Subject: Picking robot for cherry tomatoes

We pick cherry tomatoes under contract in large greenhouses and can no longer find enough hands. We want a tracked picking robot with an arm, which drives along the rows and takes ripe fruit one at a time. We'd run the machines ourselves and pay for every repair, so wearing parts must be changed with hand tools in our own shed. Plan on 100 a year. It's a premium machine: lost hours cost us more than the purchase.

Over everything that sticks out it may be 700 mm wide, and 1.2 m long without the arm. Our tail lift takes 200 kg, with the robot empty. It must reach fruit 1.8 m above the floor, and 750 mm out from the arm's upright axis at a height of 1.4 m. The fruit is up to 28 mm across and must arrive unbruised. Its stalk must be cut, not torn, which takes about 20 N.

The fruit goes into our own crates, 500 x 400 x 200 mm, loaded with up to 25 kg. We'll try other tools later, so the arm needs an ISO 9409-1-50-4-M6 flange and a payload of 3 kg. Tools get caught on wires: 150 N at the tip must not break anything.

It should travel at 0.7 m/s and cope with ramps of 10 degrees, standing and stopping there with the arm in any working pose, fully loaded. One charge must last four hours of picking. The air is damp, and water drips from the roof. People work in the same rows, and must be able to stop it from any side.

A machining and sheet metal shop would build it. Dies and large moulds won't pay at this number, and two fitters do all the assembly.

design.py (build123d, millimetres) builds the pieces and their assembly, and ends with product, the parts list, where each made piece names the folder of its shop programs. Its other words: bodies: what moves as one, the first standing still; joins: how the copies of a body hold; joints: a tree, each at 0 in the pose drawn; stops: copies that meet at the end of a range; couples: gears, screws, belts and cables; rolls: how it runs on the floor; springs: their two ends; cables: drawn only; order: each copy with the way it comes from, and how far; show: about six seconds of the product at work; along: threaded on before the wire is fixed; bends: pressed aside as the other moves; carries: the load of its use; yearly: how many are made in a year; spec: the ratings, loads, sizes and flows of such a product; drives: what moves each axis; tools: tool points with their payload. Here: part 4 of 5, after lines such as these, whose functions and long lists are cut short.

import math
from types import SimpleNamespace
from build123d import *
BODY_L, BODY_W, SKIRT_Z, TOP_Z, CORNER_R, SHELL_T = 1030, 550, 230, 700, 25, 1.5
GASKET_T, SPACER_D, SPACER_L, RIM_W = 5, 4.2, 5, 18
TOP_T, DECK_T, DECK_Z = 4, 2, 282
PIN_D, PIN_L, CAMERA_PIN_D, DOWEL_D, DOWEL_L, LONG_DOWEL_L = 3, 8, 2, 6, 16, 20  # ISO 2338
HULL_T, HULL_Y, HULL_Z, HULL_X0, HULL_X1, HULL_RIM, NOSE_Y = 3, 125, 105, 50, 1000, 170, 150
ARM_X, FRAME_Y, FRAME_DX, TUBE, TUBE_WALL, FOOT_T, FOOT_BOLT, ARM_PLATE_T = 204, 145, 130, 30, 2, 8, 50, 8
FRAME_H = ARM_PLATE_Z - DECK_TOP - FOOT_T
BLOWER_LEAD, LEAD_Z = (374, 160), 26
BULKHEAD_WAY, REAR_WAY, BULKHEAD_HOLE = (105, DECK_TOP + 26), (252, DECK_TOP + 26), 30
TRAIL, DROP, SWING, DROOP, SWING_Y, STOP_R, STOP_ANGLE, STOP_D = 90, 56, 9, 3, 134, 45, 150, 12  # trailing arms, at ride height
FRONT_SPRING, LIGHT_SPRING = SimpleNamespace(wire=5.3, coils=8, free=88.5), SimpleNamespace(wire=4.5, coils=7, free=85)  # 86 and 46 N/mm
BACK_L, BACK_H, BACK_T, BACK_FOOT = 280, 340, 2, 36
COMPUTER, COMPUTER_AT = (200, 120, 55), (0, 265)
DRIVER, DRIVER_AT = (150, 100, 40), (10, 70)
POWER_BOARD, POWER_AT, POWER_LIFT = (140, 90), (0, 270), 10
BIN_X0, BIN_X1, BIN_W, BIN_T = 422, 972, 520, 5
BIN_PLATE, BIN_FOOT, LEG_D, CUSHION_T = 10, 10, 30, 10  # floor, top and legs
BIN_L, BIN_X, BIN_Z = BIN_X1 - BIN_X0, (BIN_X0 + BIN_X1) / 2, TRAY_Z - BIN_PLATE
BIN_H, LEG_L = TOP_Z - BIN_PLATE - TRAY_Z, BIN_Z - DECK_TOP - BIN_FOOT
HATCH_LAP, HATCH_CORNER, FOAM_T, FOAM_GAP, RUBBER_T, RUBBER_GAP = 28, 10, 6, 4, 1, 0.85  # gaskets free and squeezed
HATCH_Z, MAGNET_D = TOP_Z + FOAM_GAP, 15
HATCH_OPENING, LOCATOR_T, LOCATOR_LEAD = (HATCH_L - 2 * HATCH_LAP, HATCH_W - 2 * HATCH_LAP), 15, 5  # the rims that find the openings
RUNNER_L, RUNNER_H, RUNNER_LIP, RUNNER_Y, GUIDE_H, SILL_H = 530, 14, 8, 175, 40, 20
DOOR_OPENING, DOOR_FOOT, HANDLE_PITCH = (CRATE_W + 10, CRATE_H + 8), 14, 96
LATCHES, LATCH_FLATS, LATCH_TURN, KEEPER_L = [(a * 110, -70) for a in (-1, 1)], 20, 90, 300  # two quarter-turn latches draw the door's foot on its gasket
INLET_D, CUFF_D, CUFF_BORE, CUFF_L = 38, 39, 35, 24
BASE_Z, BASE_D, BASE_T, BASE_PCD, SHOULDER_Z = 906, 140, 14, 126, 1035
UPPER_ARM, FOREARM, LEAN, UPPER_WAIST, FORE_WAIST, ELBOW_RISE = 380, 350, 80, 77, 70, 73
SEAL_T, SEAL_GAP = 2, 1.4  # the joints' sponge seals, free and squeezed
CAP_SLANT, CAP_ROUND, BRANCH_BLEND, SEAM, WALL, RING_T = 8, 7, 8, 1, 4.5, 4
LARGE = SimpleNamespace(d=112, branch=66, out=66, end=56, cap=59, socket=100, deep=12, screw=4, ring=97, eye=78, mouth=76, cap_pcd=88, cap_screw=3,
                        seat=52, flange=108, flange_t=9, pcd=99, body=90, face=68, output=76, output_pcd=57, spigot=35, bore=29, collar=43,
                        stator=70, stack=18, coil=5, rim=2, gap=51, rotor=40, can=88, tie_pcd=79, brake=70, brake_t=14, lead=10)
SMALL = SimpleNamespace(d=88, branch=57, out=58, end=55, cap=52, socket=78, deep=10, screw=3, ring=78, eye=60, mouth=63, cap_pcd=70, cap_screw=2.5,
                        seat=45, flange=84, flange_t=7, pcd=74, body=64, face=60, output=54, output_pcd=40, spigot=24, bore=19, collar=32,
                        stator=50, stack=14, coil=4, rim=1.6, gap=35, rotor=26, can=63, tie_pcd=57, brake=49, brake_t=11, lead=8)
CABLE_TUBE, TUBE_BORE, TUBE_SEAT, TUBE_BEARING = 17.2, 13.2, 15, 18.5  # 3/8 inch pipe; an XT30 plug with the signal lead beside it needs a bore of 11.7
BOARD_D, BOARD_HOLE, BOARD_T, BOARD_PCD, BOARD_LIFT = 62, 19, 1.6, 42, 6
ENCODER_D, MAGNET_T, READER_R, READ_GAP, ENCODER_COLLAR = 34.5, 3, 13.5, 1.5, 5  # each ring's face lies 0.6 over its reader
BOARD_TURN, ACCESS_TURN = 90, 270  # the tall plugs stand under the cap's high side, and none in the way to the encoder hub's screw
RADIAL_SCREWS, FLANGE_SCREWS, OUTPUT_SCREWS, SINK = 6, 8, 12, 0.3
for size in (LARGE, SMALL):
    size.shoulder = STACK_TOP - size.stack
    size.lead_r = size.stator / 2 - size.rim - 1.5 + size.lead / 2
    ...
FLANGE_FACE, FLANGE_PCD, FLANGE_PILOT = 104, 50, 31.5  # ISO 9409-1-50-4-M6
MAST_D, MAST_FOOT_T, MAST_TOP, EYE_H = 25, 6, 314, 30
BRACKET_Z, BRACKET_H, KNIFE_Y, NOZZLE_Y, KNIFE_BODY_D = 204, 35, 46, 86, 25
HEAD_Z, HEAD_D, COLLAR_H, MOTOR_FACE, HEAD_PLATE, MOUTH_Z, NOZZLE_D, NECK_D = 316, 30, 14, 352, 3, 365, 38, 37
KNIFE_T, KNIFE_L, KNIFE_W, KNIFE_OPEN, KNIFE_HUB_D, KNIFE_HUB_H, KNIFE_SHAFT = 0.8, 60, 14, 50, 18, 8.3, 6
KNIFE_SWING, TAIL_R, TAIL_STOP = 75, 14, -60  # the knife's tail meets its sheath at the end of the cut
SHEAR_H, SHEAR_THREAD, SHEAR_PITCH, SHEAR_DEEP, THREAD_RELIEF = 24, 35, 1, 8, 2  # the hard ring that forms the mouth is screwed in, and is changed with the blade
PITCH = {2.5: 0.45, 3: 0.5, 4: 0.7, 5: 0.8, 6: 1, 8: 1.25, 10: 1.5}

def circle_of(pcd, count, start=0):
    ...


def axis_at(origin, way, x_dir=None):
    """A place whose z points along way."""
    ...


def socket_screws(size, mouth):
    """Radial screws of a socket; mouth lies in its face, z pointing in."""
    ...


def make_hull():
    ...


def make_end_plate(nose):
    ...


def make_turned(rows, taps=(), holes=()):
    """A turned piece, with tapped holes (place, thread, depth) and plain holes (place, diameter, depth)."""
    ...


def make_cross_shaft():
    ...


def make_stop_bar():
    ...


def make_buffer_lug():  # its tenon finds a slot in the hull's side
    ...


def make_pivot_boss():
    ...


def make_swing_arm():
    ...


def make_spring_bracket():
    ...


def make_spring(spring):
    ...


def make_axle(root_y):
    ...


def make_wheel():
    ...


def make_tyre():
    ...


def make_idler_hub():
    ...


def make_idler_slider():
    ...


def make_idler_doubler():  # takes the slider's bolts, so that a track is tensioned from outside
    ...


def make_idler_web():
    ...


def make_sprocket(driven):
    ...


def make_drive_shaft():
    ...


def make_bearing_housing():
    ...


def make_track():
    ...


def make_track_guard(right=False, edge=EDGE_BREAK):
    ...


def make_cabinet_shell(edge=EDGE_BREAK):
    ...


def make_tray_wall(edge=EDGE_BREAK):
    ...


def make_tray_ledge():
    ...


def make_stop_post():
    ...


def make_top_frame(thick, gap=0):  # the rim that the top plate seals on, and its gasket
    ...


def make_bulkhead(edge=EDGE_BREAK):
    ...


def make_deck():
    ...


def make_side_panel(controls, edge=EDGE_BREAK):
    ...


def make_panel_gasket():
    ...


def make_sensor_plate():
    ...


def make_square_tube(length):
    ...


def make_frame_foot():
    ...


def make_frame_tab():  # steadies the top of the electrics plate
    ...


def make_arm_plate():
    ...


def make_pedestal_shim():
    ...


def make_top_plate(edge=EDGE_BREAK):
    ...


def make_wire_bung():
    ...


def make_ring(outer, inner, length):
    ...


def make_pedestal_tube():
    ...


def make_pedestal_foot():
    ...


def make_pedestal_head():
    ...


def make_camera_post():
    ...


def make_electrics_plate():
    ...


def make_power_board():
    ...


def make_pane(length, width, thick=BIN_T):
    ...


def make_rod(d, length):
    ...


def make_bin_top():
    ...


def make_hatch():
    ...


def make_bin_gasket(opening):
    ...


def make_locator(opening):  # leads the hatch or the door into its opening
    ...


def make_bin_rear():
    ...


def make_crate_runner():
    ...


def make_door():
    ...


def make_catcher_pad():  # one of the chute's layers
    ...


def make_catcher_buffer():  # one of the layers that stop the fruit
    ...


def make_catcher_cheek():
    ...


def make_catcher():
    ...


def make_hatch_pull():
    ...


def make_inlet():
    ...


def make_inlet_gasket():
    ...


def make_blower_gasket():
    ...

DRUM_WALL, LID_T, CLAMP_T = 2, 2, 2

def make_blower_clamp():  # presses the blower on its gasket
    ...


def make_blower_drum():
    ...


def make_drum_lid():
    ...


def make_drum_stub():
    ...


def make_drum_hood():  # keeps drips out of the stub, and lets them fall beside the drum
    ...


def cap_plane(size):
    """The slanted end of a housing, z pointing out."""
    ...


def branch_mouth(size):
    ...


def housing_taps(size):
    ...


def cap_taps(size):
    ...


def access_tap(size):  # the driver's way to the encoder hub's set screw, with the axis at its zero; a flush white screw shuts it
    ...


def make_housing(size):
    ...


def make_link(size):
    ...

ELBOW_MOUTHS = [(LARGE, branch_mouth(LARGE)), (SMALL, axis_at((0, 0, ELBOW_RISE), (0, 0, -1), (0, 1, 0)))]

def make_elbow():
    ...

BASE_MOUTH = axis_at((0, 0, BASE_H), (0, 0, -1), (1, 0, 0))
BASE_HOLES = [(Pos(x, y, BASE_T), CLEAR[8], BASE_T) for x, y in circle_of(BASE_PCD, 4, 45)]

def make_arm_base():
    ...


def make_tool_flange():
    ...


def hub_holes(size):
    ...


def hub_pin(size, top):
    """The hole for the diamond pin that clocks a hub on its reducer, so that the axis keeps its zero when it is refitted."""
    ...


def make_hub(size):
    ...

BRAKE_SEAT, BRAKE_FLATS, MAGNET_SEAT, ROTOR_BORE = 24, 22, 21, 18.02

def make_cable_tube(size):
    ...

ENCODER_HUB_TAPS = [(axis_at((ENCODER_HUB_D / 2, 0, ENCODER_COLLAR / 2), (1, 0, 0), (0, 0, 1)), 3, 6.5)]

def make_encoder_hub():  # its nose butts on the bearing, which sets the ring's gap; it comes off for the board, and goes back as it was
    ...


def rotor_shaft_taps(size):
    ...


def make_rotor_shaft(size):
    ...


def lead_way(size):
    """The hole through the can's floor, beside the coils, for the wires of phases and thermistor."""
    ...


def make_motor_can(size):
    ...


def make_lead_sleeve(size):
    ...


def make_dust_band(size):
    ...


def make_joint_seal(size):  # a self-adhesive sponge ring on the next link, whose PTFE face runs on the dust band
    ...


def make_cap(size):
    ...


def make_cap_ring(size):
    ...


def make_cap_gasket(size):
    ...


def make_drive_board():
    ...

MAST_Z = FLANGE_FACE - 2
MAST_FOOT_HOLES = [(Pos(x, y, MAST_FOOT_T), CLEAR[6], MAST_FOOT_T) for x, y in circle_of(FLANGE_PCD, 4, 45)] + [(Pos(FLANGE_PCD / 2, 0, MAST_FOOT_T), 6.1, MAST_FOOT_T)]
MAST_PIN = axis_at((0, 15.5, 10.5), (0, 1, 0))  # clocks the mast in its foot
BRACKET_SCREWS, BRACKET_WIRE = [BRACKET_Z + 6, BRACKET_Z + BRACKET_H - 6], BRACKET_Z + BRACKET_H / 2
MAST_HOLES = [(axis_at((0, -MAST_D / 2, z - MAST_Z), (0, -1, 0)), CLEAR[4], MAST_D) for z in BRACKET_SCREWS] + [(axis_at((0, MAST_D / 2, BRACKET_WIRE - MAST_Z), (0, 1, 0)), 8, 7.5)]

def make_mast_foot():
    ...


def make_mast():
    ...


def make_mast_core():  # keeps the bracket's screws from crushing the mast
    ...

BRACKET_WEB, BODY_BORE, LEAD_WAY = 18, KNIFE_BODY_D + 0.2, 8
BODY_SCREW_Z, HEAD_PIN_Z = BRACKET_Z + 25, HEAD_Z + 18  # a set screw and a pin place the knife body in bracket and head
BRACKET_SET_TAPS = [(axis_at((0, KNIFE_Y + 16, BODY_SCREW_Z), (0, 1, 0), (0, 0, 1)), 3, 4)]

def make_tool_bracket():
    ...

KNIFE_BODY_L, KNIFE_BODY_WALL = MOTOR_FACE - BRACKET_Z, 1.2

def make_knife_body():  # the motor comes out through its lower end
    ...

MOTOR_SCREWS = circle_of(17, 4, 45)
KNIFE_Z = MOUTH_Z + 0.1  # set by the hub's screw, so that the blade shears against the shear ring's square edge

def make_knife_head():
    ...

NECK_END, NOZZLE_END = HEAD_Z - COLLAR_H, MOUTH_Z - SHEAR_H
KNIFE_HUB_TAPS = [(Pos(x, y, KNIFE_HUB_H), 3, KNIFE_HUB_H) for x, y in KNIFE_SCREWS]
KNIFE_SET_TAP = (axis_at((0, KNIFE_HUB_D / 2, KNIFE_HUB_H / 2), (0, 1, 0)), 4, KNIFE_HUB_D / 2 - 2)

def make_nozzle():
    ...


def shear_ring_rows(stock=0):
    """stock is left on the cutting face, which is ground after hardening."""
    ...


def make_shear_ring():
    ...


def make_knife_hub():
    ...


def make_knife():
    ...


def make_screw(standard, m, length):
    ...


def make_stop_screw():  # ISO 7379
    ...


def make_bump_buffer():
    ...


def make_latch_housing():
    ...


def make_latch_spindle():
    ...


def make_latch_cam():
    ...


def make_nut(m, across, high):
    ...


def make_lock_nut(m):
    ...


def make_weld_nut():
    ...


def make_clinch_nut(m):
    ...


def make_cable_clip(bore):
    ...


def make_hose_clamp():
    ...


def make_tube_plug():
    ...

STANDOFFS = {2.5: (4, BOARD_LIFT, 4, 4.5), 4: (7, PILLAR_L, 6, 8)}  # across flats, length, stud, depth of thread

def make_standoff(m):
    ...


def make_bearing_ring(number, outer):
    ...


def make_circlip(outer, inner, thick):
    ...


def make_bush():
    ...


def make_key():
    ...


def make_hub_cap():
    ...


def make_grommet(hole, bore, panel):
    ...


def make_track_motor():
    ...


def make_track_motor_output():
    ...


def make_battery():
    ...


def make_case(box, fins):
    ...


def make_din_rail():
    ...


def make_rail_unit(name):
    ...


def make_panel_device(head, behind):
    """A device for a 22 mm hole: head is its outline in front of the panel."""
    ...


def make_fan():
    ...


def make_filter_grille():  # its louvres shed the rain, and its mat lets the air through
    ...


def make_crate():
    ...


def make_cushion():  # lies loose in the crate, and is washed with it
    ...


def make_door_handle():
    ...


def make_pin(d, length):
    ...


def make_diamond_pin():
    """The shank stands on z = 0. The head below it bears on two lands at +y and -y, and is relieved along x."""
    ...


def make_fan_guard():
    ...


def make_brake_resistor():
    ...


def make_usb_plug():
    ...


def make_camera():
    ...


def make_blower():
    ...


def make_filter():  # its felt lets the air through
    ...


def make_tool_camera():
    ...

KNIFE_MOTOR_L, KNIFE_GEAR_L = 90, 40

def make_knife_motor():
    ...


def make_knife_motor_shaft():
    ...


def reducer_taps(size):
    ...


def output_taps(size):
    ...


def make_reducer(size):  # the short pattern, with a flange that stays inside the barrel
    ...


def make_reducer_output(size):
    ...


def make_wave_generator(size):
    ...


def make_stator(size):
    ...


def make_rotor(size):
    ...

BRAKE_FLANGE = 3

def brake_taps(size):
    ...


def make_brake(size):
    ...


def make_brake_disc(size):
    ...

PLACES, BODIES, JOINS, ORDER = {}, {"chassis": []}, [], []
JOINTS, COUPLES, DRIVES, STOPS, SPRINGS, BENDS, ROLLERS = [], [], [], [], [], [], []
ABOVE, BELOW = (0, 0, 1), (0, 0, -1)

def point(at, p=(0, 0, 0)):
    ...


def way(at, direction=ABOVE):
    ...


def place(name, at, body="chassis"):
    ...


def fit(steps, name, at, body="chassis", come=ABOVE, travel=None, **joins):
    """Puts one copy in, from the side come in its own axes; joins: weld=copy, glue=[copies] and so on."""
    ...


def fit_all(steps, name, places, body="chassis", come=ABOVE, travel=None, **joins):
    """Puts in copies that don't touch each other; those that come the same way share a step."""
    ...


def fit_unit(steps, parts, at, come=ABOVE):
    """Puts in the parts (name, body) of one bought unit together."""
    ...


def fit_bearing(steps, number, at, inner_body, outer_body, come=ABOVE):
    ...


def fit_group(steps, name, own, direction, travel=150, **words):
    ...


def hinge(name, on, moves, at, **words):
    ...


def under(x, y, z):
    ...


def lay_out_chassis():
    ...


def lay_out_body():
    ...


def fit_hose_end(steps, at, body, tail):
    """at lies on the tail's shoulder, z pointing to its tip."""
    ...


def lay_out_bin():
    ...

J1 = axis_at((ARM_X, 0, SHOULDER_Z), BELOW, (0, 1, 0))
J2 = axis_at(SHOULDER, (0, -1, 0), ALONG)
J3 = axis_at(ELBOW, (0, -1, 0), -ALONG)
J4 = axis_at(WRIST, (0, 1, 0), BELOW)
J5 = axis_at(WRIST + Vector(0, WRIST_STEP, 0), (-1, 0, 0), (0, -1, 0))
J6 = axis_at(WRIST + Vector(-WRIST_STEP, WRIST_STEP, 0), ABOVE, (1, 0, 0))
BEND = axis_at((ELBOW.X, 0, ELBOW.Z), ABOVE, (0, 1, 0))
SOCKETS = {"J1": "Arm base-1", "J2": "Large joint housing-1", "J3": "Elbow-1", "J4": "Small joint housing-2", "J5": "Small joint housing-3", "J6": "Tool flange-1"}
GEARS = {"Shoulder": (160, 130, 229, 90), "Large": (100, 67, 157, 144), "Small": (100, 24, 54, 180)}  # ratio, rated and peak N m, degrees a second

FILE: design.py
def fit_joint(name, size, at, mouth, link, driven, come, **words):
    """One joint, built on the bench. link carries its housing; its hub enters the socket at mouth, on the body driven."""
    big, rotor, out = size is LARGE, f"{name} rotor", mouth * Pos(0, 0, -size.out)
    kind, m = "Large" if big else "Small", size.screw
    gear = "Shoulder" if name == "J2" else kind
    ratio, rated, peak, speed = GEARS[gear]
    drive, shaft_steps, can_steps, hub_steps, ring_steps, steps = [], [], [], [], [], []
    reducer, output, generator = place(f"{gear} reducer", at, link), place(f"{gear} reducer output", out, driven), place(f"{gear} wave generator", at, rotor)
    drive.append({"put": [reducer, output, generator]})
    shaft = fit(shaft_steps, f"{kind} rotor shaft", at, rotor)
    inner, outer = fit_bearing(shaft_steps, 6702, at * Pos(0, 0, size.rotor_end + TUBE_BEARING), driven, rotor)
    JOINS.append([outer, shaft, "glue"])
    fit_group(drive, f"{name} shaft", shaft_steps, way(at, BELOW))
    fit_all(drive, "Set screw M3x4", [at * spot * Pos(0, 0, -0.5) for spot, d, depth in rotor_shaft_taps(size)], rotor)
    magnets = fit(drive, f"{kind} motor rotor", at, rotor, BELOW, glue=shaft)
    can = fit(can_steps, f"{kind} motor can", at, link)
    inner, outer = fit_bearing(can_steps, 6805, at * Pos(0, 0, size.bearing - 7), rotor, link)
    JOINS.extend([[outer, can, "glue"], [inner, shaft, "press"]])
    stator = fit(can_steps, f"{kind} motor stator", at, link, glue=can)
    fit(can_steps, f"{kind} lead sleeve", at * lead_way(size)[0], link, press=can)  # the stator's wires get their plug here, on the bench
    fit_group(drive, f"{name} stator", can_steps, way(at, BELOW))
    brake, disc = fit_unit(drive, [(f"{kind} brake", link), (f"{kind} brake disc", rotor)], at, BELOW)
    fit_all(drive, f"Cap screw M{m}x{55 if big else 50}", [at * under(x, y, size.can_end - BRAKE_FLANGE) for x, y in circle_of(size.tie_pcd, 4, 45)], link)
    fit(drive, "Motor encoder ring", at * Pos(0, 0, size.rotor_end), rotor, BELOW, glue=shaft)
    fit_all(drive, "Board standoff", [at * spot for spot, d, depth in brake_taps(size)], link)
    housing = fit(steps, f"{kind} joint housing", at, link)
    fit_group(steps, f"{name} cartridge", drive, way(at))
    fit_all(steps, f"Cap screw M{m}x{4 * m}", [at * spot * Pos(0, 0, size.flange_t) for spot, d, depth in housing_taps(size)], link)
    fit(steps, f"{kind} dust band", at, link, press=reducer if big else housing)
    fit(steps, f"{kind} joint seal", out * Pos(0, 0, size.out - SEAL_T), driven, glue=SOCKETS[name])
    hub = fit(hub_steps, f"{kind} hub", out, driven)
    fit(hub_steps, "Diamond pin", out * hub_pin(size, 0)[0], driven, BELOW, press=hub)  # pressed with the bare hub on the anvil, its lands across the radius; it slips into the reducer
    access = at * Rot(0, 0, ACCESS_TURN)
    fit(hub_steps, f"{kind} cable tube", access, driven, BELOW, glue=hub)
    fit_group(steps, f"{name} hub", hub_steps, way(at))
    fit_all(steps, f"Cap screw M{m}x{12 if big else 10}", [out * spot for spot, d, depth in hub_holes(size)], driven)
    lid = at * cap_plane(size).location
    drop = 4.5  # the board goes in and out along the cable tube, and then through the cap's slanted mouth
    aside = (size.cap + size.board - drop - 1) * math.tan(math.radians(CAP_SLANT))
    steps.append({"put": [place("Drive board", at * Rot(0, 0, BOARD_TURN) * under(0, 0, size.board), link)], "path": [way(at, (0, 0, -drop)), way(at, (aside, 0, 0)), way(lid, (0, 0, 50))]})
    fit_all(steps, "Cap screw M2.5x5", [at * spot * Pos(0, 0, BOARD_LIFT + BOARD_T) for spot, d, depth in brake_taps(size)], link)
    collar = access * Pos(0, 0, size.tube_end)
    carrier = fit(ring_steps, "Encoder hub", collar, driven)
    fit(ring_steps, "Joint encoder ring", collar * Pos(0, 0, ENCODER_COLLAR), driven, glue=carrier)
    fit_group(steps, f"{name} encoder", ring_steps, way(at, BELOW))
    fit(steps, "Set screw M3x6", collar * ENCODER_HUB_TAPS[0][0], driven)
    fit(steps, "Blanking screw", at * access_tap(size)[0] * Pos(0, 0, -0.1), link)
    fit(steps, f"{kind} cap gasket", lid, link)
    fit(steps, f"{kind} cap", lid * Pos(0, 0, RUBBER_GAP), link)
    fit(steps, f"{kind} cap ring", lid * Pos(0, 0, RUBBER_GAP), link)
    fit_all(steps, f"Black sunk screw M{size.cap_screw}x10", [at * spot * Pos(0, 0, RUBBER_GAP + RING_T) for spot, d, depth in cap_taps(size)], link)
    fit_group(ORDER, name, steps, way(at, come))
    base, moves = (driven, link) if come == BELOW else (link, driven)
    hinge(name, base, moves, at, **words)
    hinge(rotor, link, rotor, at)
    COUPLES.append({"follows": rotor, "drive": name, "ratio": ratio if come == BELOW else -ratio, "between": [generator, output], "unit": True})
    DRIVES.append({"joint": name, "by": [stator, magnets], "rated": rated, "peak": peak, "speed": speed, "brake": True})


def screw_socket(size, mouth, body):
    fit_all(ORDER, "Sunk screw M4x12" if size is LARGE else "Sunk screw M3x10", [at * Pos(0, 0, -SINK) for at in socket_screws(size, mouth)], body)


def lay_out_arm():  # the ranges are the controller's limits on this robot: J2's keeps the upper arm off the cabinet, and the wrist's keep the hose from winding up
    base, by_branch = Pos(ARM_X, 0, BASE_Z), (-1, 0, 0)
    large, small = branch_mouth(LARGE), branch_mouth(SMALL)
    fit(ORDER, "Arm base", base)
    fit_all(ORDER, "Spring washer M8", [base * at for at, d, depth in BASE_HOLES], travel=10)
    fit_all(ORDER, "Cap screw M8x25", [base * at * Pos(0, 0, 2) for at, d, depth in BASE_HOLES])
    fit_joint("J1", LARGE, J1, base * BASE_MOUTH, "shoulder", "chassis", BELOW, range=[-180, 180])
    screw_socket(LARGE, base * BASE_MOUTH, "chassis")
    fit_joint("J2", LARGE, J2, J1 * large, "upper arm", "shoulder", BELOW, range=[-135 - LEAN, 135 - LEAN])
    screw_socket(LARGE, J1 * large, "shoulder")
    fit(ORDER, "Upper arm", J2 * axis_at((LARGE.branch, 0, 0), (1, 0, 0), (0, 1, 0)), "upper arm")
    screw_socket(LARGE, J2 * large, "upper arm")
    fit_joint("J3", LARGE, J3, BEND * large, "upper arm", "forearm", by_branch, range=[LEAN - 150, LEAN + 150])
    screw_socket(LARGE, J3 * large, "upper arm")
    fit(ORDER, "Elbow", BEND, "forearm", by_branch)
    screw_socket(LARGE, BEND * large, "forearm")
    fit(ORDER, "Forearm", BEND * Pos(0, 0, ELBOW_RISE) * Rot(0, 0, 90), "forearm")
    screw_socket(SMALL, BEND * ELBOW_MOUTHS[1][1], "forearm")
    fit_joint("J4", SMALL, J4, J5 * small, "forearm", "wrist 1", by_branch, range=[-180, 180])
    screw_socket(SMALL, J4 * small, "forearm")
    fit_joint("J5", SMALL, J5, J6 * small, "wrist 1", "wrist 2", by_branch, range=[-120, 120])
    screw_socket(SMALL, J5 * small, "wrist 1")
    fit_joint("J6", SMALL, J6, J6 * Pos(0, 0, SMALL.out), "wrist 2", "tool", by_branch, range=[-180, 180])
    screw_socket(SMALL, J6 * small, "wrist 2")
    fit(ORDER, "Tool flange", J6, "tool")
    screw_socket(SMALL, J6 * Pos(0, 0, SMALL.out), "tool")


def lay_out_tool():
    face, steps = J6 * Pos(0, 0, FLANGE_FACE), []
    fit(ORDER, "Dowel", face * Pos(FLANGE_PCD / 2, 0, -10), "tool", press="Tool flange-1")
    foot = fit(steps, "Mast foot", face, "tool")
    mast = fit(steps, "Mast", J6 * Pos(0, 0, MAST_Z), "tool", glue=foot)
    fit(steps, "Pin", face * MAST_PIN * Pos(0, 0, -PIN_L), "tool", press=foot)
    fit(steps, "Mast core", J6 * Pos(0, 0, BRACKET_Z), "tool", travel=130, glue=mast)
    fit(steps, "Tool camera", J6 * Pos(0, 0, MAST_TOP), "tool", glue=mast)
    fit_group(ORDER, "mast", steps, ABOVE)
    fit_all(ORDER, "Button screw M6x16", [face * at for at, d, depth in MAST_FOOT_HOLES[:4]], "tool")
    steps = []
    bracket = fit(steps, "Tool bracket", J6, "tool")
    fit(steps, "Bracket sleeve", J6 * axis_at((0, 6, BRACKET_WIRE), (0, 1, 0)), "tool", BELOW, press=bracket)
    fit_group(ORDER, "tool bracket", steps, (0, 1, 0))
    fit_all(ORDER, "Button screw M4x35", [J6 * Pos(0, 0, MAST_Z) * at for at, d, depth in MAST_HOLES[:2]], "tool")
    steps, axis = [], J6 * Pos(0, KNIFE_Y, MOTOR_FACE)
    turned = axis * Rot(0, 0, 90 - KNIFE_OPEN)
    head = fit(steps, "Knife head", J6, "tool")
    motor = [place("Knife motor", axis, "tool"), place("Knife motor shaft", turned, "knife")]
    steps.append({"put": motor, "from": list(BELOW), "travel": 70})
    fit_all(steps, "Button screw M2.5x6", [axis * Pos(x, y, HEAD_PLATE) for x, y in MOTOR_SCREWS], "tool")
    body = fit(steps, "Knife body", J6 * Pos(0, KNIFE_Y, BRACKET_Z), "tool", BELOW, KNIFE_MOTOR_L + 10, glue=[head, bracket])
    fit(steps, "Pin", J6 * axis_at((0, KNIFE_Y + KNIFE_BODY_D / 2 - KNIFE_BODY_WALL, HEAD_PIN_Z), (0, 1, 0)), "tool", glue=head)
    nozzle = fit(steps, "Nozzle", J6 * Pos(0, NOZZLE_Y), "tool", travel=90, glue=head)
    fit(steps, "Shear ring", J6 * Pos(0, NOZZLE_Y, NOZZLE_END), "tool")
    fit_hose_end(steps, J6 * axis_at((0, NOZZLE_Y, NECK_END), BELOW, (-1, 0, 0)), "tool", nozzle)
    hub = turned * Pos(0, 0, KNIFE_Z - KNIFE_HUB_H - MOTOR_FACE)
    fit(steps, "Knife hub", hub, "knife")
    fit(steps, "Set screw M4x6", hub * KNIFE_SET_TAP[0] * Pos(0, 0, -0.5), "knife")
    knife = fit(steps, "Knife", hub * Pos(0, 0, KNIFE_HUB_H), "knife", (0, 1, 0))
    fit_all(steps, "Button screw M3x6", [hub * at * Pos(0, 0, KNIFE_T) for at, d, depth in KNIFE_HUB_TAPS], "knife")
    fit_group(ORDER, "knife", steps, ABOVE)
    fit(ORDER, "Set screw M3x4", J6 * BRACKET_SET_TAPS[0][0] * Pos(0, 0, -0.6), "tool")
    fit(ORDER, "Tube plug", J6 * Pos(0, KNIFE_Y, BRACKET_Z), "tool", BELOW, 15, press=body)
    hinge("knife", "tool", "knife", axis, range=[0, KNIFE_SWING])
    STOPS.extend({"joint": "knife", "at": end, "between": [knife, head]} for end in (0, KNIFE_SWING))
    # 37 N at the mouth's middle and 27 N at its far side; the motor finds the open stop at low current, and then counts its way.
    DRIVES.append({"joint": "knife", "by": motor, "rated": 1.5, "peak": 2, "speed": 120})


lay_out_chassis()
lay_out_body()
lay_out_arm()
lay_out_tool()
lay_out_bin()


def copies(name, piece):
    return [at * piece for at in PLACES[name]]


if __name__ == "__main__":
    assembly = Compound(children=[
        *copies("Hull", make_hull()),  # Hull
        *copies("Nose plate", make_end_plate(True)),  # Nose plate
        *copies("Tail plate", make_end_plate(False)),  # Tail plate
        *copies("Cross shaft", make_cross_shaft()),  # Cross shaft
        *copies("Stop bar", make_stop_bar()),  # Stop bar
        *copies("Spring bracket", make_spring_bracket()),  # Spring bracket
        *copies("Buffer lug", make_buffer_lug()),  # Buffer lug
        *copies("Swing arm", make_swing_arm()),  # Swing arm
        *copies("Pivot boss", make_pivot_boss()),  # Pivot boss
        *copies("Wheel axle", make_axle(SWING_Y)),  # Wheel axle
        *copies("Idler axle", make_axle(HULL_Y)),  # Idler axle
        *copies("Idler slider", make_idler_slider()),  # Idler slider
        *copies("Idler doubler", make_idler_doubler()),  # Idler doubler
        *copies("Idler web", make_idler_web()),  # Idler web
        *copies("Suspension spring", make_spring(FRONT_SPRING)),  # Suspension spring
        *copies("Light suspension spring", make_spring(LIGHT_SPRING)),  # Light suspension spring
        *copies("Road wheel", make_wheel()),  # Road wheel
        *copies("Idler hub", make_idler_hub()),  # Idler hub
        *copies("Idler wheel", make_sprocket(False)),  # Idler wheel
        *copies("Tyre", make_tyre()),  # Tyre
        *copies("Sprocket", make_sprocket(True)),  # Sprocket
        *copies("Drive shaft", make_drive_shaft()),  # Drive shaft
        *copies("Bearing housing", make_bearing_housing()),  # Bearing housing
        *copies("Track guard", make_track_guard()),  # Track guard
        *copies("Right track guard", make_track_guard(right=True)),  # Right track guard
        *copies("Deck", make_deck()),  # Deck
        *copies("Cabinet shell", make_cabinet_shell()),  # Cabinet shell
        *copies("Tray wall", make_tray_wall()),  # Tray wall
        *copies("Tray ledge", make_tray_ledge()),  # Tray ledge
        *copies("Bulkhead", make_bulkhead()),  # Bulkhead
        *copies("Stop post", make_stop_post()),  # Stop post
        *copies("Top rim", make_top_frame(SHELL_T)),  # Top rim
        *copies("Top gasket", make_top_frame(GASKET_T, 0.5)),  # Top gasket
        *copies("Panel gasket", make_panel_gasket()),  # Panel gasket
        *copies("Side panel", make_side_panel(False)),  # Side panel
        *copies("Control panel", make_side_panel(True)),  # Control panel
        *copies("Sensor plate", make_sensor_plate()),  # Sensor plate
        *copies("Top plate", make_top_plate()),  # Top plate
        *copies("Frame post", make_square_tube(FRAME_H)),  # Frame post
        *copies("Frame brace", make_square_tube(2 * FRAME_Y - TUBE)),  # Frame brace
        *copies("Frame tab", make_frame_tab()),  # Frame tab
        *copies("Frame foot", make_frame_foot()),  # Frame foot
        *copies("Arm plate", make_arm_plate()),  # Arm plate
        *copies("Pedestal shim", make_pedestal_shim()),  # Pedestal shim
        *copies("Pedestal tube", make_pedestal_tube()),  # Pedestal tube
        *copies("Pedestal foot", make_pedestal_foot()),  # Pedestal foot
        *copies("Pedestal head", make_pedestal_head()),  # Pedestal head
        *copies("Camera post", make_camera_post()),  # Camera post
        *copies("Wire bung", make_wire_bung()),  # Wire bung
        *copies("Electrics plate", make_electrics_plate()),  # Electrics plate
        *copies("Power board", make_power_board()),  # Power board
        *copies("Bin floor", make_pane(BIN_L, BIN_W, BIN_PLATE)),  # Bin floor
        *copies("Bin leg", make_rod(LEG_D, LEG_L)),  # Bin leg
        *copies("Bin side", make_pane(BIN_L, BIN_H)),  # Bin side
        *copies("Bin end", make_pane(BIN_W - 2 * BIN_T, BIN_H)),  # Bin end
        *copies("Bin rear", make_bin_rear()),  # Bin rear
        *copies("Crate runner", make_crate_runner()),  # Crate runner
        *copies("Crate guide", make_pane(RUNNER_L, GUIDE_H)),  # Crate guide
        *copies("Door", make_door()),  # Door
        *copies("Door rim", make_locator(DOOR_OPENING)),  # Door rim
        *copies("Door keeper", make_pane(KEEPER_L, SILL_H, BIN_PLATE)),  # Door keeper
        *copies("Door gasket", make_bin_gasket(DOOR_OPENING)),  # Door gasket
        *copies("Bin top", make_bin_top()),  # Bin top
        *copies("Fruit cushion", make_cushion()),  # Fruit cushion
        *copies("Hatch", make_hatch()),  # Hatch
        *copies("Hatch rim", make_locator(HATCH_OPENING)),  # Hatch rim
        *copies("Hatch gasket", make_bin_gasket(HATCH_OPENING)),  # Hatch gasket
        *copies("Catcher", make_catcher()),  # Catcher
        *copies("Catcher pad", make_catcher_pad()),  # Catcher pad
        *copies("Catcher buffer", make_catcher_buffer()),  # Catcher buffer
        *copies("Catcher cheek", make_catcher_cheek()),  # Catcher cheek
        *copies("Inlet gasket", make_inlet_gasket()),  # Inlet gasket
        *copies("Hatch pull", make_hatch_pull()),  # Hatch pull
        *copies("Inlet", make_inlet()),  # Inlet
        *copies("Blower gasket", make_blower_gasket()),  # Blower gasket
        *copies("Blower clamp", make_blower_clamp()),  # Blower clamp
        *copies("Blower drum", make_blower_drum()),  # Blower drum
        *copies("Drum lid", make_drum_lid()),  # Drum lid
        *copies("Drum stub", make_drum_stub()),  # Drum stub
        *copies("Drum hood", make_drum_hood()),  # Drum hood
        *copies("Arm base", make_arm_base()),  # Arm base
        *copies("Upper arm", make_link(LARGE)),  # Upper arm
        *copies("Elbow", make_elbow()),  # Elbow
        *copies("Forearm", make_link(SMALL)),  # Forearm
        *copies("Tool flange", make_tool_flange()),  # Tool flange
        *copies("Large joint housing", make_housing(LARGE)),  # Large joint housing
        *copies("Large hub", make_hub(LARGE)),  # Large hub
        *copies("Large cable tube", make_cable_tube(LARGE)),  # Large cable tube
        *copies("Large rotor shaft", make_rotor_shaft(LARGE)),  # Large rotor shaft
        *copies("Large motor can", make_motor_can(LARGE)),  # Large motor can
        *copies("Large dust band", make_dust_band(LARGE)),  # Large dust band
        *copies("Large joint seal", make_joint_seal(LARGE)),  # Large joint seal
        *copies("Large cap", make_cap(LARGE)),  # Large cap
        *copies("Large cap ring", make_cap_ring(LARGE)),  # Large cap ring
        *copies("Large cap gasket", make_cap_gasket(LARGE)),  # Large cap gasket
        *copies("Large lead sleeve", make_lead_sleeve(LARGE)),  # Large lead sleeve
        *copies("Large reducer", make_reducer(LARGE)),  # Large reducer
        *copies("Large reducer output", make_reducer_output(LARGE)),  # Large reducer output
        *copies("Large wave generator", make_wave_generator(LARGE)),  # Large wave generator
        *copies("Shoulder reducer", make_reducer(LARGE)),  # Shoulder reducer
        *copies("Shoulder reducer output", make_reducer_output(LARGE)),  # Shoulder reducer output
        *copies("Shoulder wave generator", make_wave_generator(LARGE)),  # Shoulder wave generator
        *copies("Large motor stator", make_stator(LARGE)),  # Large motor stator
        *copies("Large motor rotor", make_rotor(LARGE)),  # Large motor rotor
        *copies("Large brake", make_brake(LARGE)),  # Large brake
        *copies("Large brake disc", make_brake_disc(LARGE)),  # Large brake disc
        *copies("Small joint housing", make_housing(SMALL)),  # Small joint housing
        *copies("Small hub", make_hub(SMALL)),  # Small hub
        *copies("Small cable tube", make_cable_tube(SMALL)),  # Small cable tube
        *copies("Small rotor shaft", make_rotor_shaft(SMALL)),  # Small rotor shaft
        *copies("Small motor can", make_motor_can(SMALL)),  # Small motor can
        *copies("Small dust band", make_dust_band(SMALL)),  # Small dust band
        *copies("Small joint seal", make_joint_seal(SMALL)),  # Small joint seal
        *copies("Small cap", make_cap(SMALL)),  # Small cap
        *copies("Small cap ring", make_cap_ring(SMALL)),  # Small cap ring
        *copies("Small cap gasket", make_cap_gasket(SMALL)),  # Small cap gasket
        *copies("Small lead sleeve", make_lead_sleeve(SMALL)),  # Small lead sleeve
        *copies("Small reducer", make_reducer(SMALL)),  # Small reducer
        *copies("Small reducer output", make_reducer_output(SMALL)),  # Small reducer output
        *copies("Small wave generator", make_wave_generator(SMALL)),  # Small wave generator
        *copies("Small motor stator", make_stator(SMALL)),  # Small motor stator
        *copies("Small motor rotor", make_rotor(SMALL)),  # Small motor rotor

        *copies("Small brake", make_brake(SMALL)),  # Small brake
        *copies("Small brake disc", make_brake_disc(SMALL)),  # Small brake disc
        *copies("Drive board", make_drive_board()),  # Drive board
        *copies("Encoder hub", make_encoder_hub()),  # Encoder hub
        *copies("Mast foot", make_mast_foot()),  # Mast foot
        *copies("Mast", make_mast()),  # Mast
        *copies("Mast core", make_mast_core()),  # Mast core
        *copies("Tool bracket", make_tool_bracket()),  # Tool bracket
        *copies("Knife body", make_knife_body()),  # Knife body
        *copies("Knife head", make_knife_head()),  # Knife head
        *copies("Nozzle", make_nozzle()),  # Nozzle
        *copies("Shear ring", make_shear_ring()),  # Shear ring
        *copies("Knife hub", make_knife_hub()),  # Knife hub
        *copies("Knife", make_knife()),  # Knife
        *copies("Track", make_track()),  # Track
        *copies("Track gear motor", make_track_motor()),  # Track gear motor
        *copies("Track gear motor output", make_track_motor_output()),  # Track gear motor output
        *copies("Battery", make_battery()),  # Battery
        *copies("Brake resistor", make_brake_resistor()),  # Brake resistor
        *copies("Computer", make_case(COMPUTER, 15)),  # Computer
        *copies("Track driver", make_case(DRIVER, 11)),  # Track driver
        *copies("DIN rail", make_din_rail()),  # DIN rail
        *copies("Main breaker", make_rail_unit("Main breaker")),  # Main breaker
        *copies("Contactor", make_rail_unit("Contactor")),  # Contactor
        *copies("Safety relay", make_rail_unit("Safety relay")),  # Safety relay
        *copies("Precharge relay", make_rail_unit("Precharge relay")),  # Precharge relay
        *copies("Radio stop", make_rail_unit("Radio stop")),  # Radio stop
        *copies("Converter 24 V", make_rail_unit("Converter 24 V")),  # Converter 24 V
        *copies("Converter 12 V", make_rail_unit("Converter 12 V")),  # Converter 12 V
        *copies("Arm controller", make_rail_unit("Arm controller")),  # Arm controller
        *copies("Stop button", make_panel_device([(29, 0), (29, 12), (20, 12), (20, 18), (40, 18), (40, 30, 5)], 40)),  # Stop button
        *copies("Key switch", make_panel_device([(29, 0), (29, 9, 1), (20, 9), (20, 13, 1)], 36)),  # Key switch
        *copies("Reset button", make_panel_device([(29, 0), (29, 9, 1), (22, 9), (22, 11, 1)], 36)),  # Reset button
        *copies("Release button", make_panel_device([(29, 0), (29, 14, 1), (24, 14), (24, 9)], 36)),  # Release button
        *copies("Radio antenna", make_panel_device([(48, 0), (48, 14, 5)], 20)),  # Radio antenna
        *copies("Charge socket", make_panel_device([(29, 0), (29, 3), (24, 3), (24, 14, 1)], 24)),  # Charge socket
        *copies("Obstacle sensor", make_panel_device([(26, 0), (26, 2, 1)], 36)),  # Obstacle sensor
        *copies("Ground sensor", make_panel_device([(46, 0), (46, 7, 1), (38, 7), (36, 4), (14, 4), (12, 6)], 30)),  # Ground sensor
        *copies("Blower socket", make_panel_device([(29, 0), (29, 3), (20, 3), (20, LEAD_Z + 8, 2)], 24)),  # Blower socket
        *copies("Relief valve", make_panel_device([(29, 0), (29, 8, 2)], 26)),  # Relief valve
        *copies("Panel nut", make_nut(22, 27, 4)),  # Panel nut
        *copies("Fan", make_fan()),  # Fan
        *copies("Fan guard", make_fan_guard()),  # Fan guard
        *copies("Filter grille", make_filter_grille()),  # Filter grille
        *copies("Crate", make_crate()),  # Crate
        *copies("Door handle", make_door_handle()),  # Door handle
        *copies("Latch housing", make_latch_housing()),  # Latch housing
        *copies("Latch spindle", make_latch_spindle()),  # Latch spindle
        *copies("Latch cam", make_latch_cam()),  # Latch cam
        *copies("Depth camera", make_camera()),  # Depth camera
        *copies("USB plug", make_usb_plug()),  # USB plug
        *copies("Tool camera", make_tool_camera()),  # Tool camera
        *copies("Blower", make_blower()),  # Blower
        *copies("Air filter", make_filter()),  # Air filter
        *copies("Knife motor", make_knife_motor()),  # Knife motor
        *copies("Knife motor shaft", make_knife_motor_shaft()),  # Knife motor shaft
        *copies("Motor encoder ring", make_ring(ENCODER_D, MAGNET_SEAT, MAGNET_T)),  # Motor encoder ring
        *copies("Joint encoder ring", make_ring(ENCODER_D, MAGNET_SEAT, MAGNET_T)),  # Joint encoder ring
        *copies("Board standoff", make_standoff(2.5)),  # Board standoff
        *copies("Blower standoff", make_standoff(4)),  # Blower standoff
        *copies("Drum grommet", make_grommet(12, 7, DRUM_WALL + 0.4)),  # Drum grommet
        *copies("Bearing 6702 inner ring", make_bearing_ring(6702, False)),  # Bearing 6702 inner ring
        *copies("Bearing 6702 outer ring", make_bearing_ring(6702, True)),  # Bearing 6702 outer ring
        *copies("Bearing 6805 inner ring", make_bearing_ring(6805, False)),  # Bearing 6805 inner ring
        *copies("Bearing 6805 outer ring", make_bearing_ring(6805, True)),  # Bearing 6805 outer ring
        *copies("Bearing 6204 inner ring", make_bearing_ring(6204, False)),  # Bearing 6204 inner ring
        *copies("Bearing 6204 outer ring", make_bearing_ring(6204, True)),  # Bearing 6204 outer ring
        *copies("Bearing 6205 inner ring", make_bearing_ring(6205, False)),  # Bearing 6205 inner ring
        *copies("Bearing 6205 outer ring", make_bearing_ring(6205, True)),  # Bearing 6205 outer ring
        *copies("Circlip 47", make_circlip(49.5, 42, 1.75)),  # Circlip 47
        *copies("Circlip 52", make_circlip(55, 46.5, 2)),  # Circlip 52
        *copies("Circlip 55", make_circlip(63, 52, 2)),  # Circlip 55
        *copies("Circlip 25", make_circlip(30, 23.9, 1.2)),  # Circlip 25
        *copies("Pivot bush", make_bush()),  # Pivot bush
        *copies("Bump buffer", make_bump_buffer()),  # Bump buffer
        *copies("Stop screw", make_stop_screw()),  # Stop screw
        *copies("Key", make_key()),  # Key
        *copies("Hub cap", make_hub_cap()),  # Hub cap
        *copies("Large washer M8", make_ring(24, 8.4, 2)),  # Large washer M8
        *copies("Washer M10", make_ring(20, 10.5, 2)),  # Washer M10
        *copies("Grommet 40", make_grommet(40, 32, DECK_T)),  # Grommet 40
        *copies("Grommet 30", make_grommet(BULKHEAD_HOLE, 24, SHELL_T)),  # Grommet 30
        *copies("Cable clip 10", make_cable_clip(10)),  # Cable clip 10
        *copies("Cable clip 18", make_cable_clip(18)),  # Cable clip 18
        *copies("Hose cuff", make_ring(CUFF_D, CUFF_BORE, CUFF_L)),  # Hose cuff
        *copies("Hose clamp", make_hose_clamp()),  # Hose clamp
        *copies("Hatch magnet", make_rod(MAGNET_D, FOAM_GAP / 2)),  # Hatch magnet
        *copies("Insert M4", make_turned([(4, -6), (5, -6), (5, 0), (4, 0)])),  # Insert M4
        *copies("Sealing washer M4", make_ring(9, 4.3, 0.8)),  # Sealing washer M4
        *copies("Tube plug", make_tube_plug()),  # Tube plug
        *copies("Bracket sleeve", make_ring(LEAD_WAY + 0.2, LEAD_WAY - 2, 27)),  # Bracket sleeve
        *copies("Spring washer M8", make_ring(12.7, 8.1, 2)),  # Spring washer M8
        *copies("Spring washer M6", make_ring(9.9, 6.1, 1.6)),  # Spring washer M6
        *copies("Bin foot", make_turned([(0, 0), (30, 0, 2), (30, BIN_FOOT), (0, BIN_FOOT)])),  # Bin foot
        *copies("Dowel", make_pin(DOWEL_D, DOWEL_L)),  # Dowel
        *copies("Long dowel", make_pin(DOWEL_D, LONG_DOWEL_L)),  # Long dowel
        *copies("Pin", make_pin(PIN_D, PIN_L)),  # Pin
        *copies("Diamond pin", make_diamond_pin()),  # Diamond pin
        *copies("Camera pin", make_pin(CAMERA_PIN_D, PIN_L)),  # Camera pin
        *copies("Clinch standoff", make_ring(4.2, 3, POWER_LIFT + BACK_T)),  # Clinch standoff
        *copies("Gasket spacer", make_ring(SPACER_D, 3, SPACER_L)),  # Gasket spacer
        *copies("Clinch nut M4", make_clinch_nut(4)),  # Clinch nut M4
        *copies("Clinch nut M5", make_clinch_nut(5)),  # Clinch nut M5
        *copies("Weld nut M8", make_weld_nut()),  # Weld nut M8
        *copies("Lock nut M4", make_lock_nut(4)),  # Lock nut M4
        *copies("Lock nut M5", make_lock_nut(5)),  # Lock nut M5
        *copies("Black button screw M4x40", make_screw("ISO7380", 4, 40)),  # Black button screw M4x40
        *copies("Black button screw M4x8", make_screw("ISO7380", 4, 8)),  # Black button screw M4x8
        *copies("Black button screw M8x25", make_screw("ISO7380", 8, 25)),  # Black button screw M8x25
        *copies("Black cap screw M6x20", make_screw("ISO4762", 6, 20)),  # Black cap screw M6x20
        *copies("Black cap screw M6x35", make_screw("ISO4762", 6, 35)),  # Black cap screw M6x35
        *copies("Black sunk screw M2.5x10", make_screw("ISO10642", 2.5, 10)),  # Black sunk screw M2.5x10
        *copies("Black sunk screw M3x10", make_screw("ISO10642", 3, 10)),  # Black sunk screw M3x10
        *copies("Black sunk screw M3x6", make_screw("ISO10642", 3, 6)),  # Black sunk screw M3x6
        *copies("Blanking screw", make_screw("ISO4026", 5, 4)),  # Blanking screw
        *copies("Button screw M2.5x6", make_screw("ISO7380", 2.5, 6)),  # Button screw M2.5x6
        *copies("Button screw M3x6", make_screw("ISO7380", 3, 6)),  # Button screw M3x6
        *copies("Button screw M4x12", make_screw("ISO7380", 4, 12)),  # Button screw M4x12
        *copies("Button screw M4x14", make_screw("ISO7380", 4, 14)),  # Button screw M4x14
        *copies("Button screw M4x16", make_screw("ISO7380", 4, 16)),  # Button screw M4x16
        *copies("Button screw M4x35", make_screw("ISO7380", 4, 35)),  # Button screw M4x35
        *copies("Button screw M5x10", make_screw("ISO7380", 5, 10)),  # Button screw M5x10
        *copies("Button screw M5x12", make_screw("ISO7380", 5, 12)),  # Button screw M5x12
        *copies("Button screw M5x8", make_screw("ISO7380", 5, 8)),  # Button screw M5x8
        *copies("Button screw M6x16", make_screw("ISO7380", 6, 16)),  # Button screw M6x16
        *copies("Button screw M8x12", make_screw("ISO7380", 8, 12)),  # Button screw M8x12
        *copies("Cap screw M10x30", make_screw("ISO4762", 10, 30)),  # Cap screw M10x30
        *copies("Cap screw M2.5x5", make_screw("ISO4762", 2.5, 5)),  # Cap screw M2.5x5
        *copies("Cap screw M3x10", make_screw("ISO4762", 3, 10)),  # Cap screw M3x10
        *copies("Cap screw M3x12", make_screw("ISO4762", 3, 12)),  # Cap screw M3x12
        *copies("Cap screw M3x50", make_screw("ISO4762", 3, 50)),  # Cap screw M3x50
        *copies("Cap screw M4x12", make_screw("ISO4762", 4, 12)),  # Cap screw M4x12
        *copies("Cap screw M4x16", make_screw("ISO4762", 4, 16)),  # Cap screw M4x16
        *copies("Cap screw M4x55", make_screw("ISO4762", 4, 55)),  # Cap screw M4x55
        *copies("Cap screw M4x8", make_screw("ISO4762", 4, 8)),  # Cap screw M4x8
        *copies("Cap screw M5x10", make_screw("ISO4762", 5, 10)),  # Cap screw M5x10
        *copies("Cap screw M6x100", make_screw("ISO4762", 6, 100)),  # Cap screw M6x100
        *copies("Cap screw M8x16", make_screw("ISO4762", 8, 16)),  # Cap screw M8x16
        *copies("Cap screw M8x20", make_screw("ISO4762", 8, 20)),  # Cap screw M8x20
        *copies("Cap screw M8x25", make_screw("ISO4762", 8, 25)),  # Cap screw M8x25
        *copies("Set screw M3x4", make_screw("ISO4026", 3, 4)),  # Set screw M3x4
        *copies("Set screw M3x6", make_screw("ISO4026", 3, 6)),  # Set screw M3x6
        *copies("Set screw M4x6", make_screw("ISO4026", 4, 6)),  # Set screw M4x6
        *copies("Sunk screw M3x10", make_screw("ISO10642", 3, 10)),  # Sunk screw M3x10
        *copies("Sunk screw M4x12", make_screw("ISO10642", 4, 12)),  # Sunk screw M4x12
    ])


def threads(taps):
    return [{"male": False, "d": m, "pitch": PITCH[m], "from": point(at), "to": point(at, (0, 0, -depth))} for at, m, depth in taps]


def standoff_threads(m):
    across, length, stud, depth = STANDOFFS[m]
    return threads([(Pos(0, 0, length), m, depth)]) + [{"male": True, "d": m, "pitch": PITCH[m], "from": [0, 0, 0], "to": [0, 0, -stud]}]


NECK_THREAD = [{"male": True, "d": 22, "pitch": 1, "from": [0, 0, 0], "to": [0, 0, -16]}]
NUT_THREAD = [{"male": False, "d": 22, "pitch": 1, "from": [0, 0, 0], "to": [0, 0, 4]}]
LATCH = "quarter-turn latch with wing knob, detents and seal, IP65, housing M22 x 18"
PIECES = {
    "Hull": {"folder": "hull", "material": "mild steel S235", "finish": "black paint"},
    "Nose plate": {"folder": "nose_plate", "material": "mild steel S235", "finish": "black paint"},
    "Tail plate": {"folder": "tail_plate", "material": "mild steel S235", "finish": "black paint"},
    "Cross shaft": {"folder": "cross_shaft", "material": "structural steel S355", "finish": "black paint"},
    "Stop bar": {"folder": "stop_bar", "material": "structural steel S355", "finish": "black paint"},
    "Spring bracket": {"folder": "spring_bracket", "material": "mild steel S235", "finish": "black paint"},
    "Buffer lug": {"folder": "buffer_lug", "material": "mild steel S235", "finish": "black paint"},
    "Swing arm": {"folder": "swing_arm", "material": "mild steel S235", "finish": "black paint"},
    "Pivot boss": {"folder": "pivot_boss", "material": "mild steel S235", "finish": "black paint"},
    "Wheel axle": {"folder": "wheel_axle", "material": "structural steel S355", "finish": "black paint"},
    "Idler axle": {"folder": "idler_axle", "material": "structural steel S355", "finish": "black paint"},
    "Idler slider": {"folder": "idler_slider", "material": "mild steel S235", "finish": "black paint"},
    "Idler doubler": {"folder": "idler_doubler", "material": "mild steel S235", "finish": "black paint"},
    "Idler web": {"folder": "idler_web", "material": "mild steel S235", "finish": "black paint"},
    "Suspension spring": {"folder": "suspension_spring", "material": "spring steel", "finish": "black paint"},
    "Light suspension spring": {"folder": "light_spring", "material": "spring steel", "finish": "black paint"},
    "Road wheel": {"folder": "wheel", "material": "aluminium 6061-T6", "finish": "bright aluminium"},
    "Idler hub": {"folder": "idler_hub", "material": "aluminium 6061-T6", "finish": "bright aluminium"},
    "Idler wheel": {"folder": "idler_wheel", "material": "aluminium 6061-T6", "finish": "bright aluminium"},
    "Tyre": {"folder": "tyre", "material": "rubber NR", "finish": "black rubber"},
    "Sprocket": {"folder": "sprocket", "material": "structural steel S355", "finish": "black paint"},
    "Drive shaft": {"folder": "drive_shaft", "material": "steel C45", "finish": "zinc steel"},
    "Bearing housing": {"folder": "bearing_housing", "material": "aluminium 6061-T6", "finish": "#1c1c1e anodised"},
    "Track guard": {"folder": "track_guard", "material": "aluminium 5052-H32", "finish": "black paint"},
    "Right track guard": {"folder": "right_track_guard", "material": "aluminium 5052-H32", "finish": "black paint"},
    "Deck": {"folder": "deck", "material": "steel DC01", "finish": "white paint"},
    "Cabinet shell": {"folder": "cabinet_shell", "material": "steel DC01", "finish": "white paint"},
    "Tray wall": {"folder": "tray_wall", "material": "steel DC01", "finish": "white paint"},
    "Tray ledge": {"folder": "tray_ledge", "material": "steel DC01", "finish": "white paint"},
    "Bulkhead": {"folder": "bulkhead", "material": "steel DC01", "finish": "white paint"},
    "Stop post": {"folder": "stop_post", "material": "mild steel S235", "finish": "white paint"},
    "Top rim": {"folder": "top_rim", "material": "steel DC01", "finish": "white paint"},
    "Top gasket": {"folder": "top_gasket", "material": "foam", "finish": "grey foam"},  # closed-cell EPDM sponge
    "Wire bung": {"folder": "wire_bung", "material": "rubber EPDM", "finish": "black rubber"},
    "Panel gasket": {"folder": "panel_gasket", "material": "foam", "finish": "#2b2b2d foam"},  # closed-cell EPDM sponge
    "Side panel": {"folder": "side_panel", "material": "aluminium 5052-H32", "finish": "#2b2b2d paint"},
    "Control panel": {"folder": "control_panel", "material": "aluminium 5052-H32", "finish": "#2b2b2d paint"},
    "Sensor plate": {"folder": "sensor_plate", "material": "acrylic", "finish": "#77787a plastic"},
    "Top plate": {"folder": "top_plate", "material": "aluminium 5052-H32", "finish": "#2b2b2d paint"},
    "Frame post": {"folder": "frame_post", "material": "mild steel S235", "finish": "black paint"},
    "Frame brace": {"folder": "frame_brace", "material": "mild steel S235", "finish": "black paint"},
    "Frame tab": {"folder": "frame_tab", "material": "mild steel S235", "finish": "black paint"},
    "Frame foot": {"folder": "frame_foot", "material": "mild steel S235", "finish": "black paint"},
    "Arm plate": {"folder": "arm_plate", "material": "mild steel S235", "finish": "black paint"},
    "Pedestal shim": {"folder": "pedestal_shim", "material": "aluminium 5052-H32", "finish": "aluminium"},
    "Pedestal tube": {"folder": "pedestal_tube", "material": "mild steel S235", "finish": "black paint"},
    "Pedestal foot": {"folder": "pedestal_foot", "material": "mild steel S235", "finish": "black paint"},
    "Pedestal head": {"folder": "pedestal_head", "material": "mild steel S235", "finish": "black paint"},
    "Camera post": {"folder": "camera_post", "material": "aluminium 6061-T6", "finish": "#1c1c1e anodised"},
    "Electrics plate": {"folder": "electrics_plate", "material": "aluminium 5052-H32", "finish": "aluminium"},
    "Power board": {"folder": "power_board", "material": "FR4", "finish": "green"},
    "Bin floor": {"folder": "bin_floor", "material": "acrylic", "finish": "#d6d7d9 plastic"},
    "Bin leg": {"folder": "bin_leg", "material": "acrylic", "finish": "#d6d7d9 plastic"},
    "Bin side": {"folder": "bin_side", "material": "acrylic", "finish": "#d6d7d9 plastic"},
    "Bin end": {"folder": "bin_end", "material": "acrylic", "finish": "#d6d7d9 plastic"},
    "Bin rear": {"folder": "bin_rear", "material": "acrylic", "finish": "#d6d7d9 plastic"},
    "Crate runner": {"folder": "crate_runner", "material": "acrylic", "finish": "#d6d7d9 plastic"},
    "Crate guide": {"folder": "crate_guide", "material": "acrylic", "finish": "#d6d7d9 plastic"},
    "Door": {"folder": "door", "material": "acrylic", "finish": "#d6d7d9 plastic"},
    "Door rim": {"folder": "door_rim", "material": "acrylic", "finish": "#d6d7d9 plastic"},
    "Door keeper": {"folder": "door_keeper", "material": "acrylic", "finish": "#d6d7d9 plastic"},
    "Door gasket": {"folder": "door_gasket", "material": "foam", "finish": "grey foam"},  # extra soft closed-cell silicone sponge
    "Bin top": {"folder": "bin_top", "material": "acrylic", "finish": "#d6d7d9 plastic"},
    "Fruit cushion": {"folder": "fruit_cushion", "material": "foam", "finish": "grey foam"},  # closed-cell polyethylene foam, food grade
    "Hatch": {"folder": "hatch", "material": "acrylic", "finish": "#66686b plastic"},
    "Hatch rim": {"folder": "hatch_rim", "material": "acrylic", "finish": "#66686b plastic"},
    "Hatch gasket": {"folder": "hatch_gasket", "material": "foam", "finish": "grey foam"},  # extra soft closed-cell silicone sponge
    "Catcher": {"folder": "catcher", "material": "stainless steel 304", "finish": "stainless steel"},
    "Catcher pad": {"folder": "catcher_pad", "material": "foam", "finish": "grey foam"},  # soft silicone sponge, food grade
    "Catcher buffer": {"folder": "catcher_buffer", "material": "foam", "finish": "grey foam"},  # slow-recovery polyurethane foam with a food grade skin
    "Catcher cheek": {"folder": "catcher_cheek", "material": "foam", "finish": "grey foam"},  # closed-cell polyethylene foam, food grade
    "Inlet gasket": {"folder": "inlet_gasket", "material": "silicone", "finish": "grey rubber"},
    "Hatch pull": {"folder": "hatch_pull", "material": "stainless steel 304", "finish": "stainless steel"},
    "Inlet": {"folder": "inlet", "material": "aluminium 6061-T6", "finish": "bright aluminium"},
    "Blower gasket": {"folder": "blower_gasket", "material": "foam", "finish": "grey foam"},  # closed-cell EPDM sponge
    "Blower clamp": {"folder": "blower_clamp", "material": "aluminium 6061-T6", "finish": "aluminium"},
    "Blower drum": {"folder": "blower_drum", "material": "aluminium 6061-T6", "finish": "#1c1c1e anodised"},
    "Drum lid": {"folder": "drum_lid", "material": "aluminium 6061-T6", "finish": "#1c1c1e anodised"},
    "Drum stub": {"folder": "drum_stub", "material": "aluminium 6061-T6", "finish": "#1c1c1e anodised"},
    "Drum hood": {"folder": "drum_hood", "material": "aluminium 6061-T6", "finish": "#1c1c1e anodised"},
    "Arm base": {"folder": "arm_base", "material": "aluminium 6061-T6", "finish": "polished aluminium"},
    "Upper arm": {"folder": "upper_arm", "material": "aluminium A356", "finish": "white paint"},
    "Elbow": {"folder": "elbow", "material": "aluminium A356", "finish": "white paint"},
    "Forearm": {"folder": "forearm", "material": "aluminium A356", "finish": "white paint"},
    "Tool flange": {"folder": "tool_flange", "material": "aluminium 6061-T6", "finish": "polished aluminium"},
    "Large joint housing": {"folder": "large_joint_housing", "material": "aluminium A356", "finish": "white paint"},
    "Large hub": {"folder": "large_hub", "material": "aluminium 6061-T6", "finish": "aluminium"},
    "Large cable tube": {"folder": "large_cable_tube", "material": "aluminium 6061-T6", "finish": "aluminium"},
    "Large rotor shaft": {"folder": "large_rotor_shaft", "material": "stainless steel 303", "finish": "stainless steel"},
    "Large motor can": {"folder": "large_motor_can", "material": "aluminium 6061-T6", "finish": "aluminium"},
    "Large dust band": {"folder": "large_dust_band", "material": "acetal (POM)", "finish": "black plastic"},
    "Large joint seal": {"folder": "large_joint_seal", "material": "foam", "finish": "#1c1c1e foam"},  # closed-cell EPDM sponge faced with PTFE film
    "Large cap": {"folder": "large_cap", "material": "ASA", "finish": "white plastic"},
    "Large cap ring": {"folder": "large_cap_ring", "material": "aluminium 6061-T6", "finish": "#1c1c1e anodised"},
    "Large cap gasket": {"folder": "large_cap_gasket", "material": "rubber EPDM", "finish": "black rubber"},
    "Large lead sleeve": {"bought": "silicone sleeving 10 x 0.5, cut to length", "material": "silicone", "finish": "white rubber", "grams": 0.15},
    "Large reducer": {"bought": "short strain wave reducer with crossed roller bearing, hollow, size 25, 100 to 1, 67 N m", "material": "alloy steel", "finish": "grey steel", "grams": 1180, "threads": threads(reducer_taps(LARGE))},
    "Large reducer output": {"bought": "short strain wave reducer with crossed roller bearing, hollow, size 25, 100 to 1, 67 N m", "material": "bearing steel", "finish": "bright steel", "grams": 400, "threads": threads(output_taps(LARGE))},
    "Large wave generator": {"bought": "short strain wave reducer with crossed roller bearing, hollow, size 25, 100 to 1, 67 N m", "material": "alloy steel", "finish": "bright steel", "grams": 170},
    "Shoulder reducer": {"bought": "short strain wave reducer with crossed roller bearing, hollow, high-torque series, size 25, 160 to 1, 140 N m average load, 229 N m peak", "material": "alloy steel", "finish": "grey steel", "grams": 1180, "threads": threads(reducer_taps(LARGE))},
    "Shoulder reducer output": {"bought": "short strain wave reducer with crossed roller bearing, hollow, high-torque series, size 25, 160 to 1, 140 N m average load, 229 N m peak", "material": "bearing steel", "finish": "bright steel", "grams": 400, "threads": threads(output_taps(LARGE))},
    "Shoulder wave generator": {"bought": "short strain wave reducer with crossed roller bearing, hollow, high-torque series, size 25, 160 to 1, 140 N m average load, 229 N m peak", "material": "alloy steel", "finish": "bright steel", "grams": 170},
    "Large motor stator": {"bought": "frameless torque motor 70 x 18, bore 40, 1.25 N m, 48 V", "material": "laminated silicon steel and copper", "finish": "copper", "grams": 270},
    "Large motor rotor": {"bought": "frameless torque motor 70 x 18, bore 40, 1.25 N m, 48 V", "material": "steel ring with neodymium magnets", "finish": "nickel", "grams": 112},
    "Large brake": {"bought": "slim hollow spring-applied brake 1.3 N m, 24 V 6 W", "material": "steel", "finish": "zinc steel", "grams": 330, "threads": threads(brake_taps(LARGE))},
    "Large brake disc": {"bought": "slim hollow spring-applied brake 1.3 N m, 24 V 6 W", "material": "steel with friction lining", "finish": "dark grey", "grams": 30},
    "Small joint housing": {"folder": "small_joint_housing", "material": "aluminium A356", "finish": "white paint"},
    "Small hub": {"folder": "small_hub", "material": "aluminium 6061-T6", "finish": "aluminium"},
    "Small cable tube": {"folder": "small_cable_tube", "material": "aluminium 6061-T6", "finish": "aluminium"},
    "Small rotor shaft": {"folder": "small_rotor_shaft", "material": "stainless steel 303", "finish": "stainless steel"},
    "Small motor can": {"folder": "small_motor_can", "material": "aluminium 6061-T6", "finish": "aluminium"},
    "Small dust band": {"folder": "small_dust_band", "material": "acetal (POM)", "finish": "#77787a plastic"},
    "Small joint seal": {"folder": "small_joint_seal", "material": "foam", "finish": "grey foam"},  # closed-cell EPDM sponge faced with PTFE film
    "Small cap": {"folder": "small_cap", "material": "ASA", "finish": "white plastic"},
    "Small cap ring": {"folder": "small_cap_ring", "material": "aluminium 6061-T6", "finish": "#1c1c1e anodised"},
    "Small cap gasket": {"folder": "small_cap_gasket", "material": "rubber EPDM", "finish": "black rubber"},
    "Small lead sleeve": {"bought": "silicone sleeving 8 x 0.5, cut to length", "material": "silicone", "finish": "white rubber", "grams": 0.1},
    "Small reducer": {"bought": "short strain wave reducer with crossed roller bearing, hollow, size 17, 100 to 1, 24 N m", "material": "alloy steel", "finish": "grey steel", "grams": 500, "threads": threads(reducer_taps(SMALL))},
    "Small reducer output": {"bought": "short strain wave reducer with crossed roller bearing, hollow, size 17, 100 to 1, 24 N m", "material": "bearing steel", "finish": "bright steel", "grams": 170, "threads": threads(output_taps(SMALL))},
    "Small wave generator": {"bought": "short strain wave reducer with crossed roller bearing, hollow, size 17, 100 to 1, 24 N m", "material": "alloy steel", "finish": "bright steel", "grams": 70},
    "Small motor stator": {"bought": "frameless torque motor 50 x 14, bore 26, 0.42 N m, 48 V", "material": "laminated silicon steel and copper", "finish": "copper", "grams": 112},
    "Small motor rotor": {"bought": "frameless torque motor 50 x 14, bore 26, 0.42 N m, 48 V", "material": "steel ring with neodymium magnets", "finish": "nickel", "grams": 49},
    "Small brake": {"bought": "slim hollow spring-applied brake 0.4 N m, 24 V 6 W", "material": "steel", "finish": "zinc steel", "grams": 130, "threads": threads(brake_taps(SMALL))},
    "Small brake disc": {"bought": "slim hollow spring-applied brake 0.4 N m, 24 V 6 W", "material": "steel with friction lining", "finish": "dark grey", "grams": 14},
    "Drive board": {"folder": "drive_board", "material": "FR4", "finish": "green"},
    "Encoder hub": {"folder": "encoder_hub", "material": "aluminium 6061-T6", "finish": "aluminium"},
    "Mast foot": {"folder": "mast_foot", "material": "aluminium 6061-T6", "finish": "bright aluminium"},
    "Mast": {"folder": "mast", "material": "aluminium 6061-T6", "finish": "#707274 paint"},
    "Mast core": {"folder": "mast_core", "material": "aluminium 6061-T6", "finish": "aluminium"},
    "Tool bracket": {"folder": "tool_bracket", "material": "aluminium 6061-T6", "finish": "#a9aaac anodised"},
    "Knife body": {"folder": "knife_body", "material": "aluminium 6061-T6", "finish": "white paint"},
    "Knife head": {"folder": "knife_head", "material": "PETG", "finish": "black plastic"},
    "Nozzle": {"folder": "nozzle", "material": "aluminium 6061-T6", "finish": "polished aluminium",
               "threads": [{"male": False, "d": SHEAR_THREAD, "pitch": SHEAR_PITCH, "from": [0, 0, NOZZLE_END], "to": [0, 0, NOZZLE_END - SHEAR_DEEP + THREAD_RELIEF]}]},
    "Shear ring": {"folder": "shear_ring", "material": "stainless steel 420", "finish": "stainless steel",
                   "threads": [{"male": True, "d": SHEAR_THREAD, "pitch": SHEAR_PITCH, "from": [0, 0, -THREAD_RELIEF], "to": [0, 0, shear_ring_rows()[0][1]]}]},
    "Knife hub": {"folder": "knife_hub", "material": "aluminium 6061-T6", "finish": "#1c1c1e anodised"},
    "Knife": {"folder": "knife", "material": "stainless steel 420", "finish": "stainless steel"},
    "Track": {"bought": "corded rubber track 110 wide, 39 pitches of 55.1, open, with steel hinge ends and their joint pin", "material": "rubber", "finish": "black rubber", "grams": 3516},
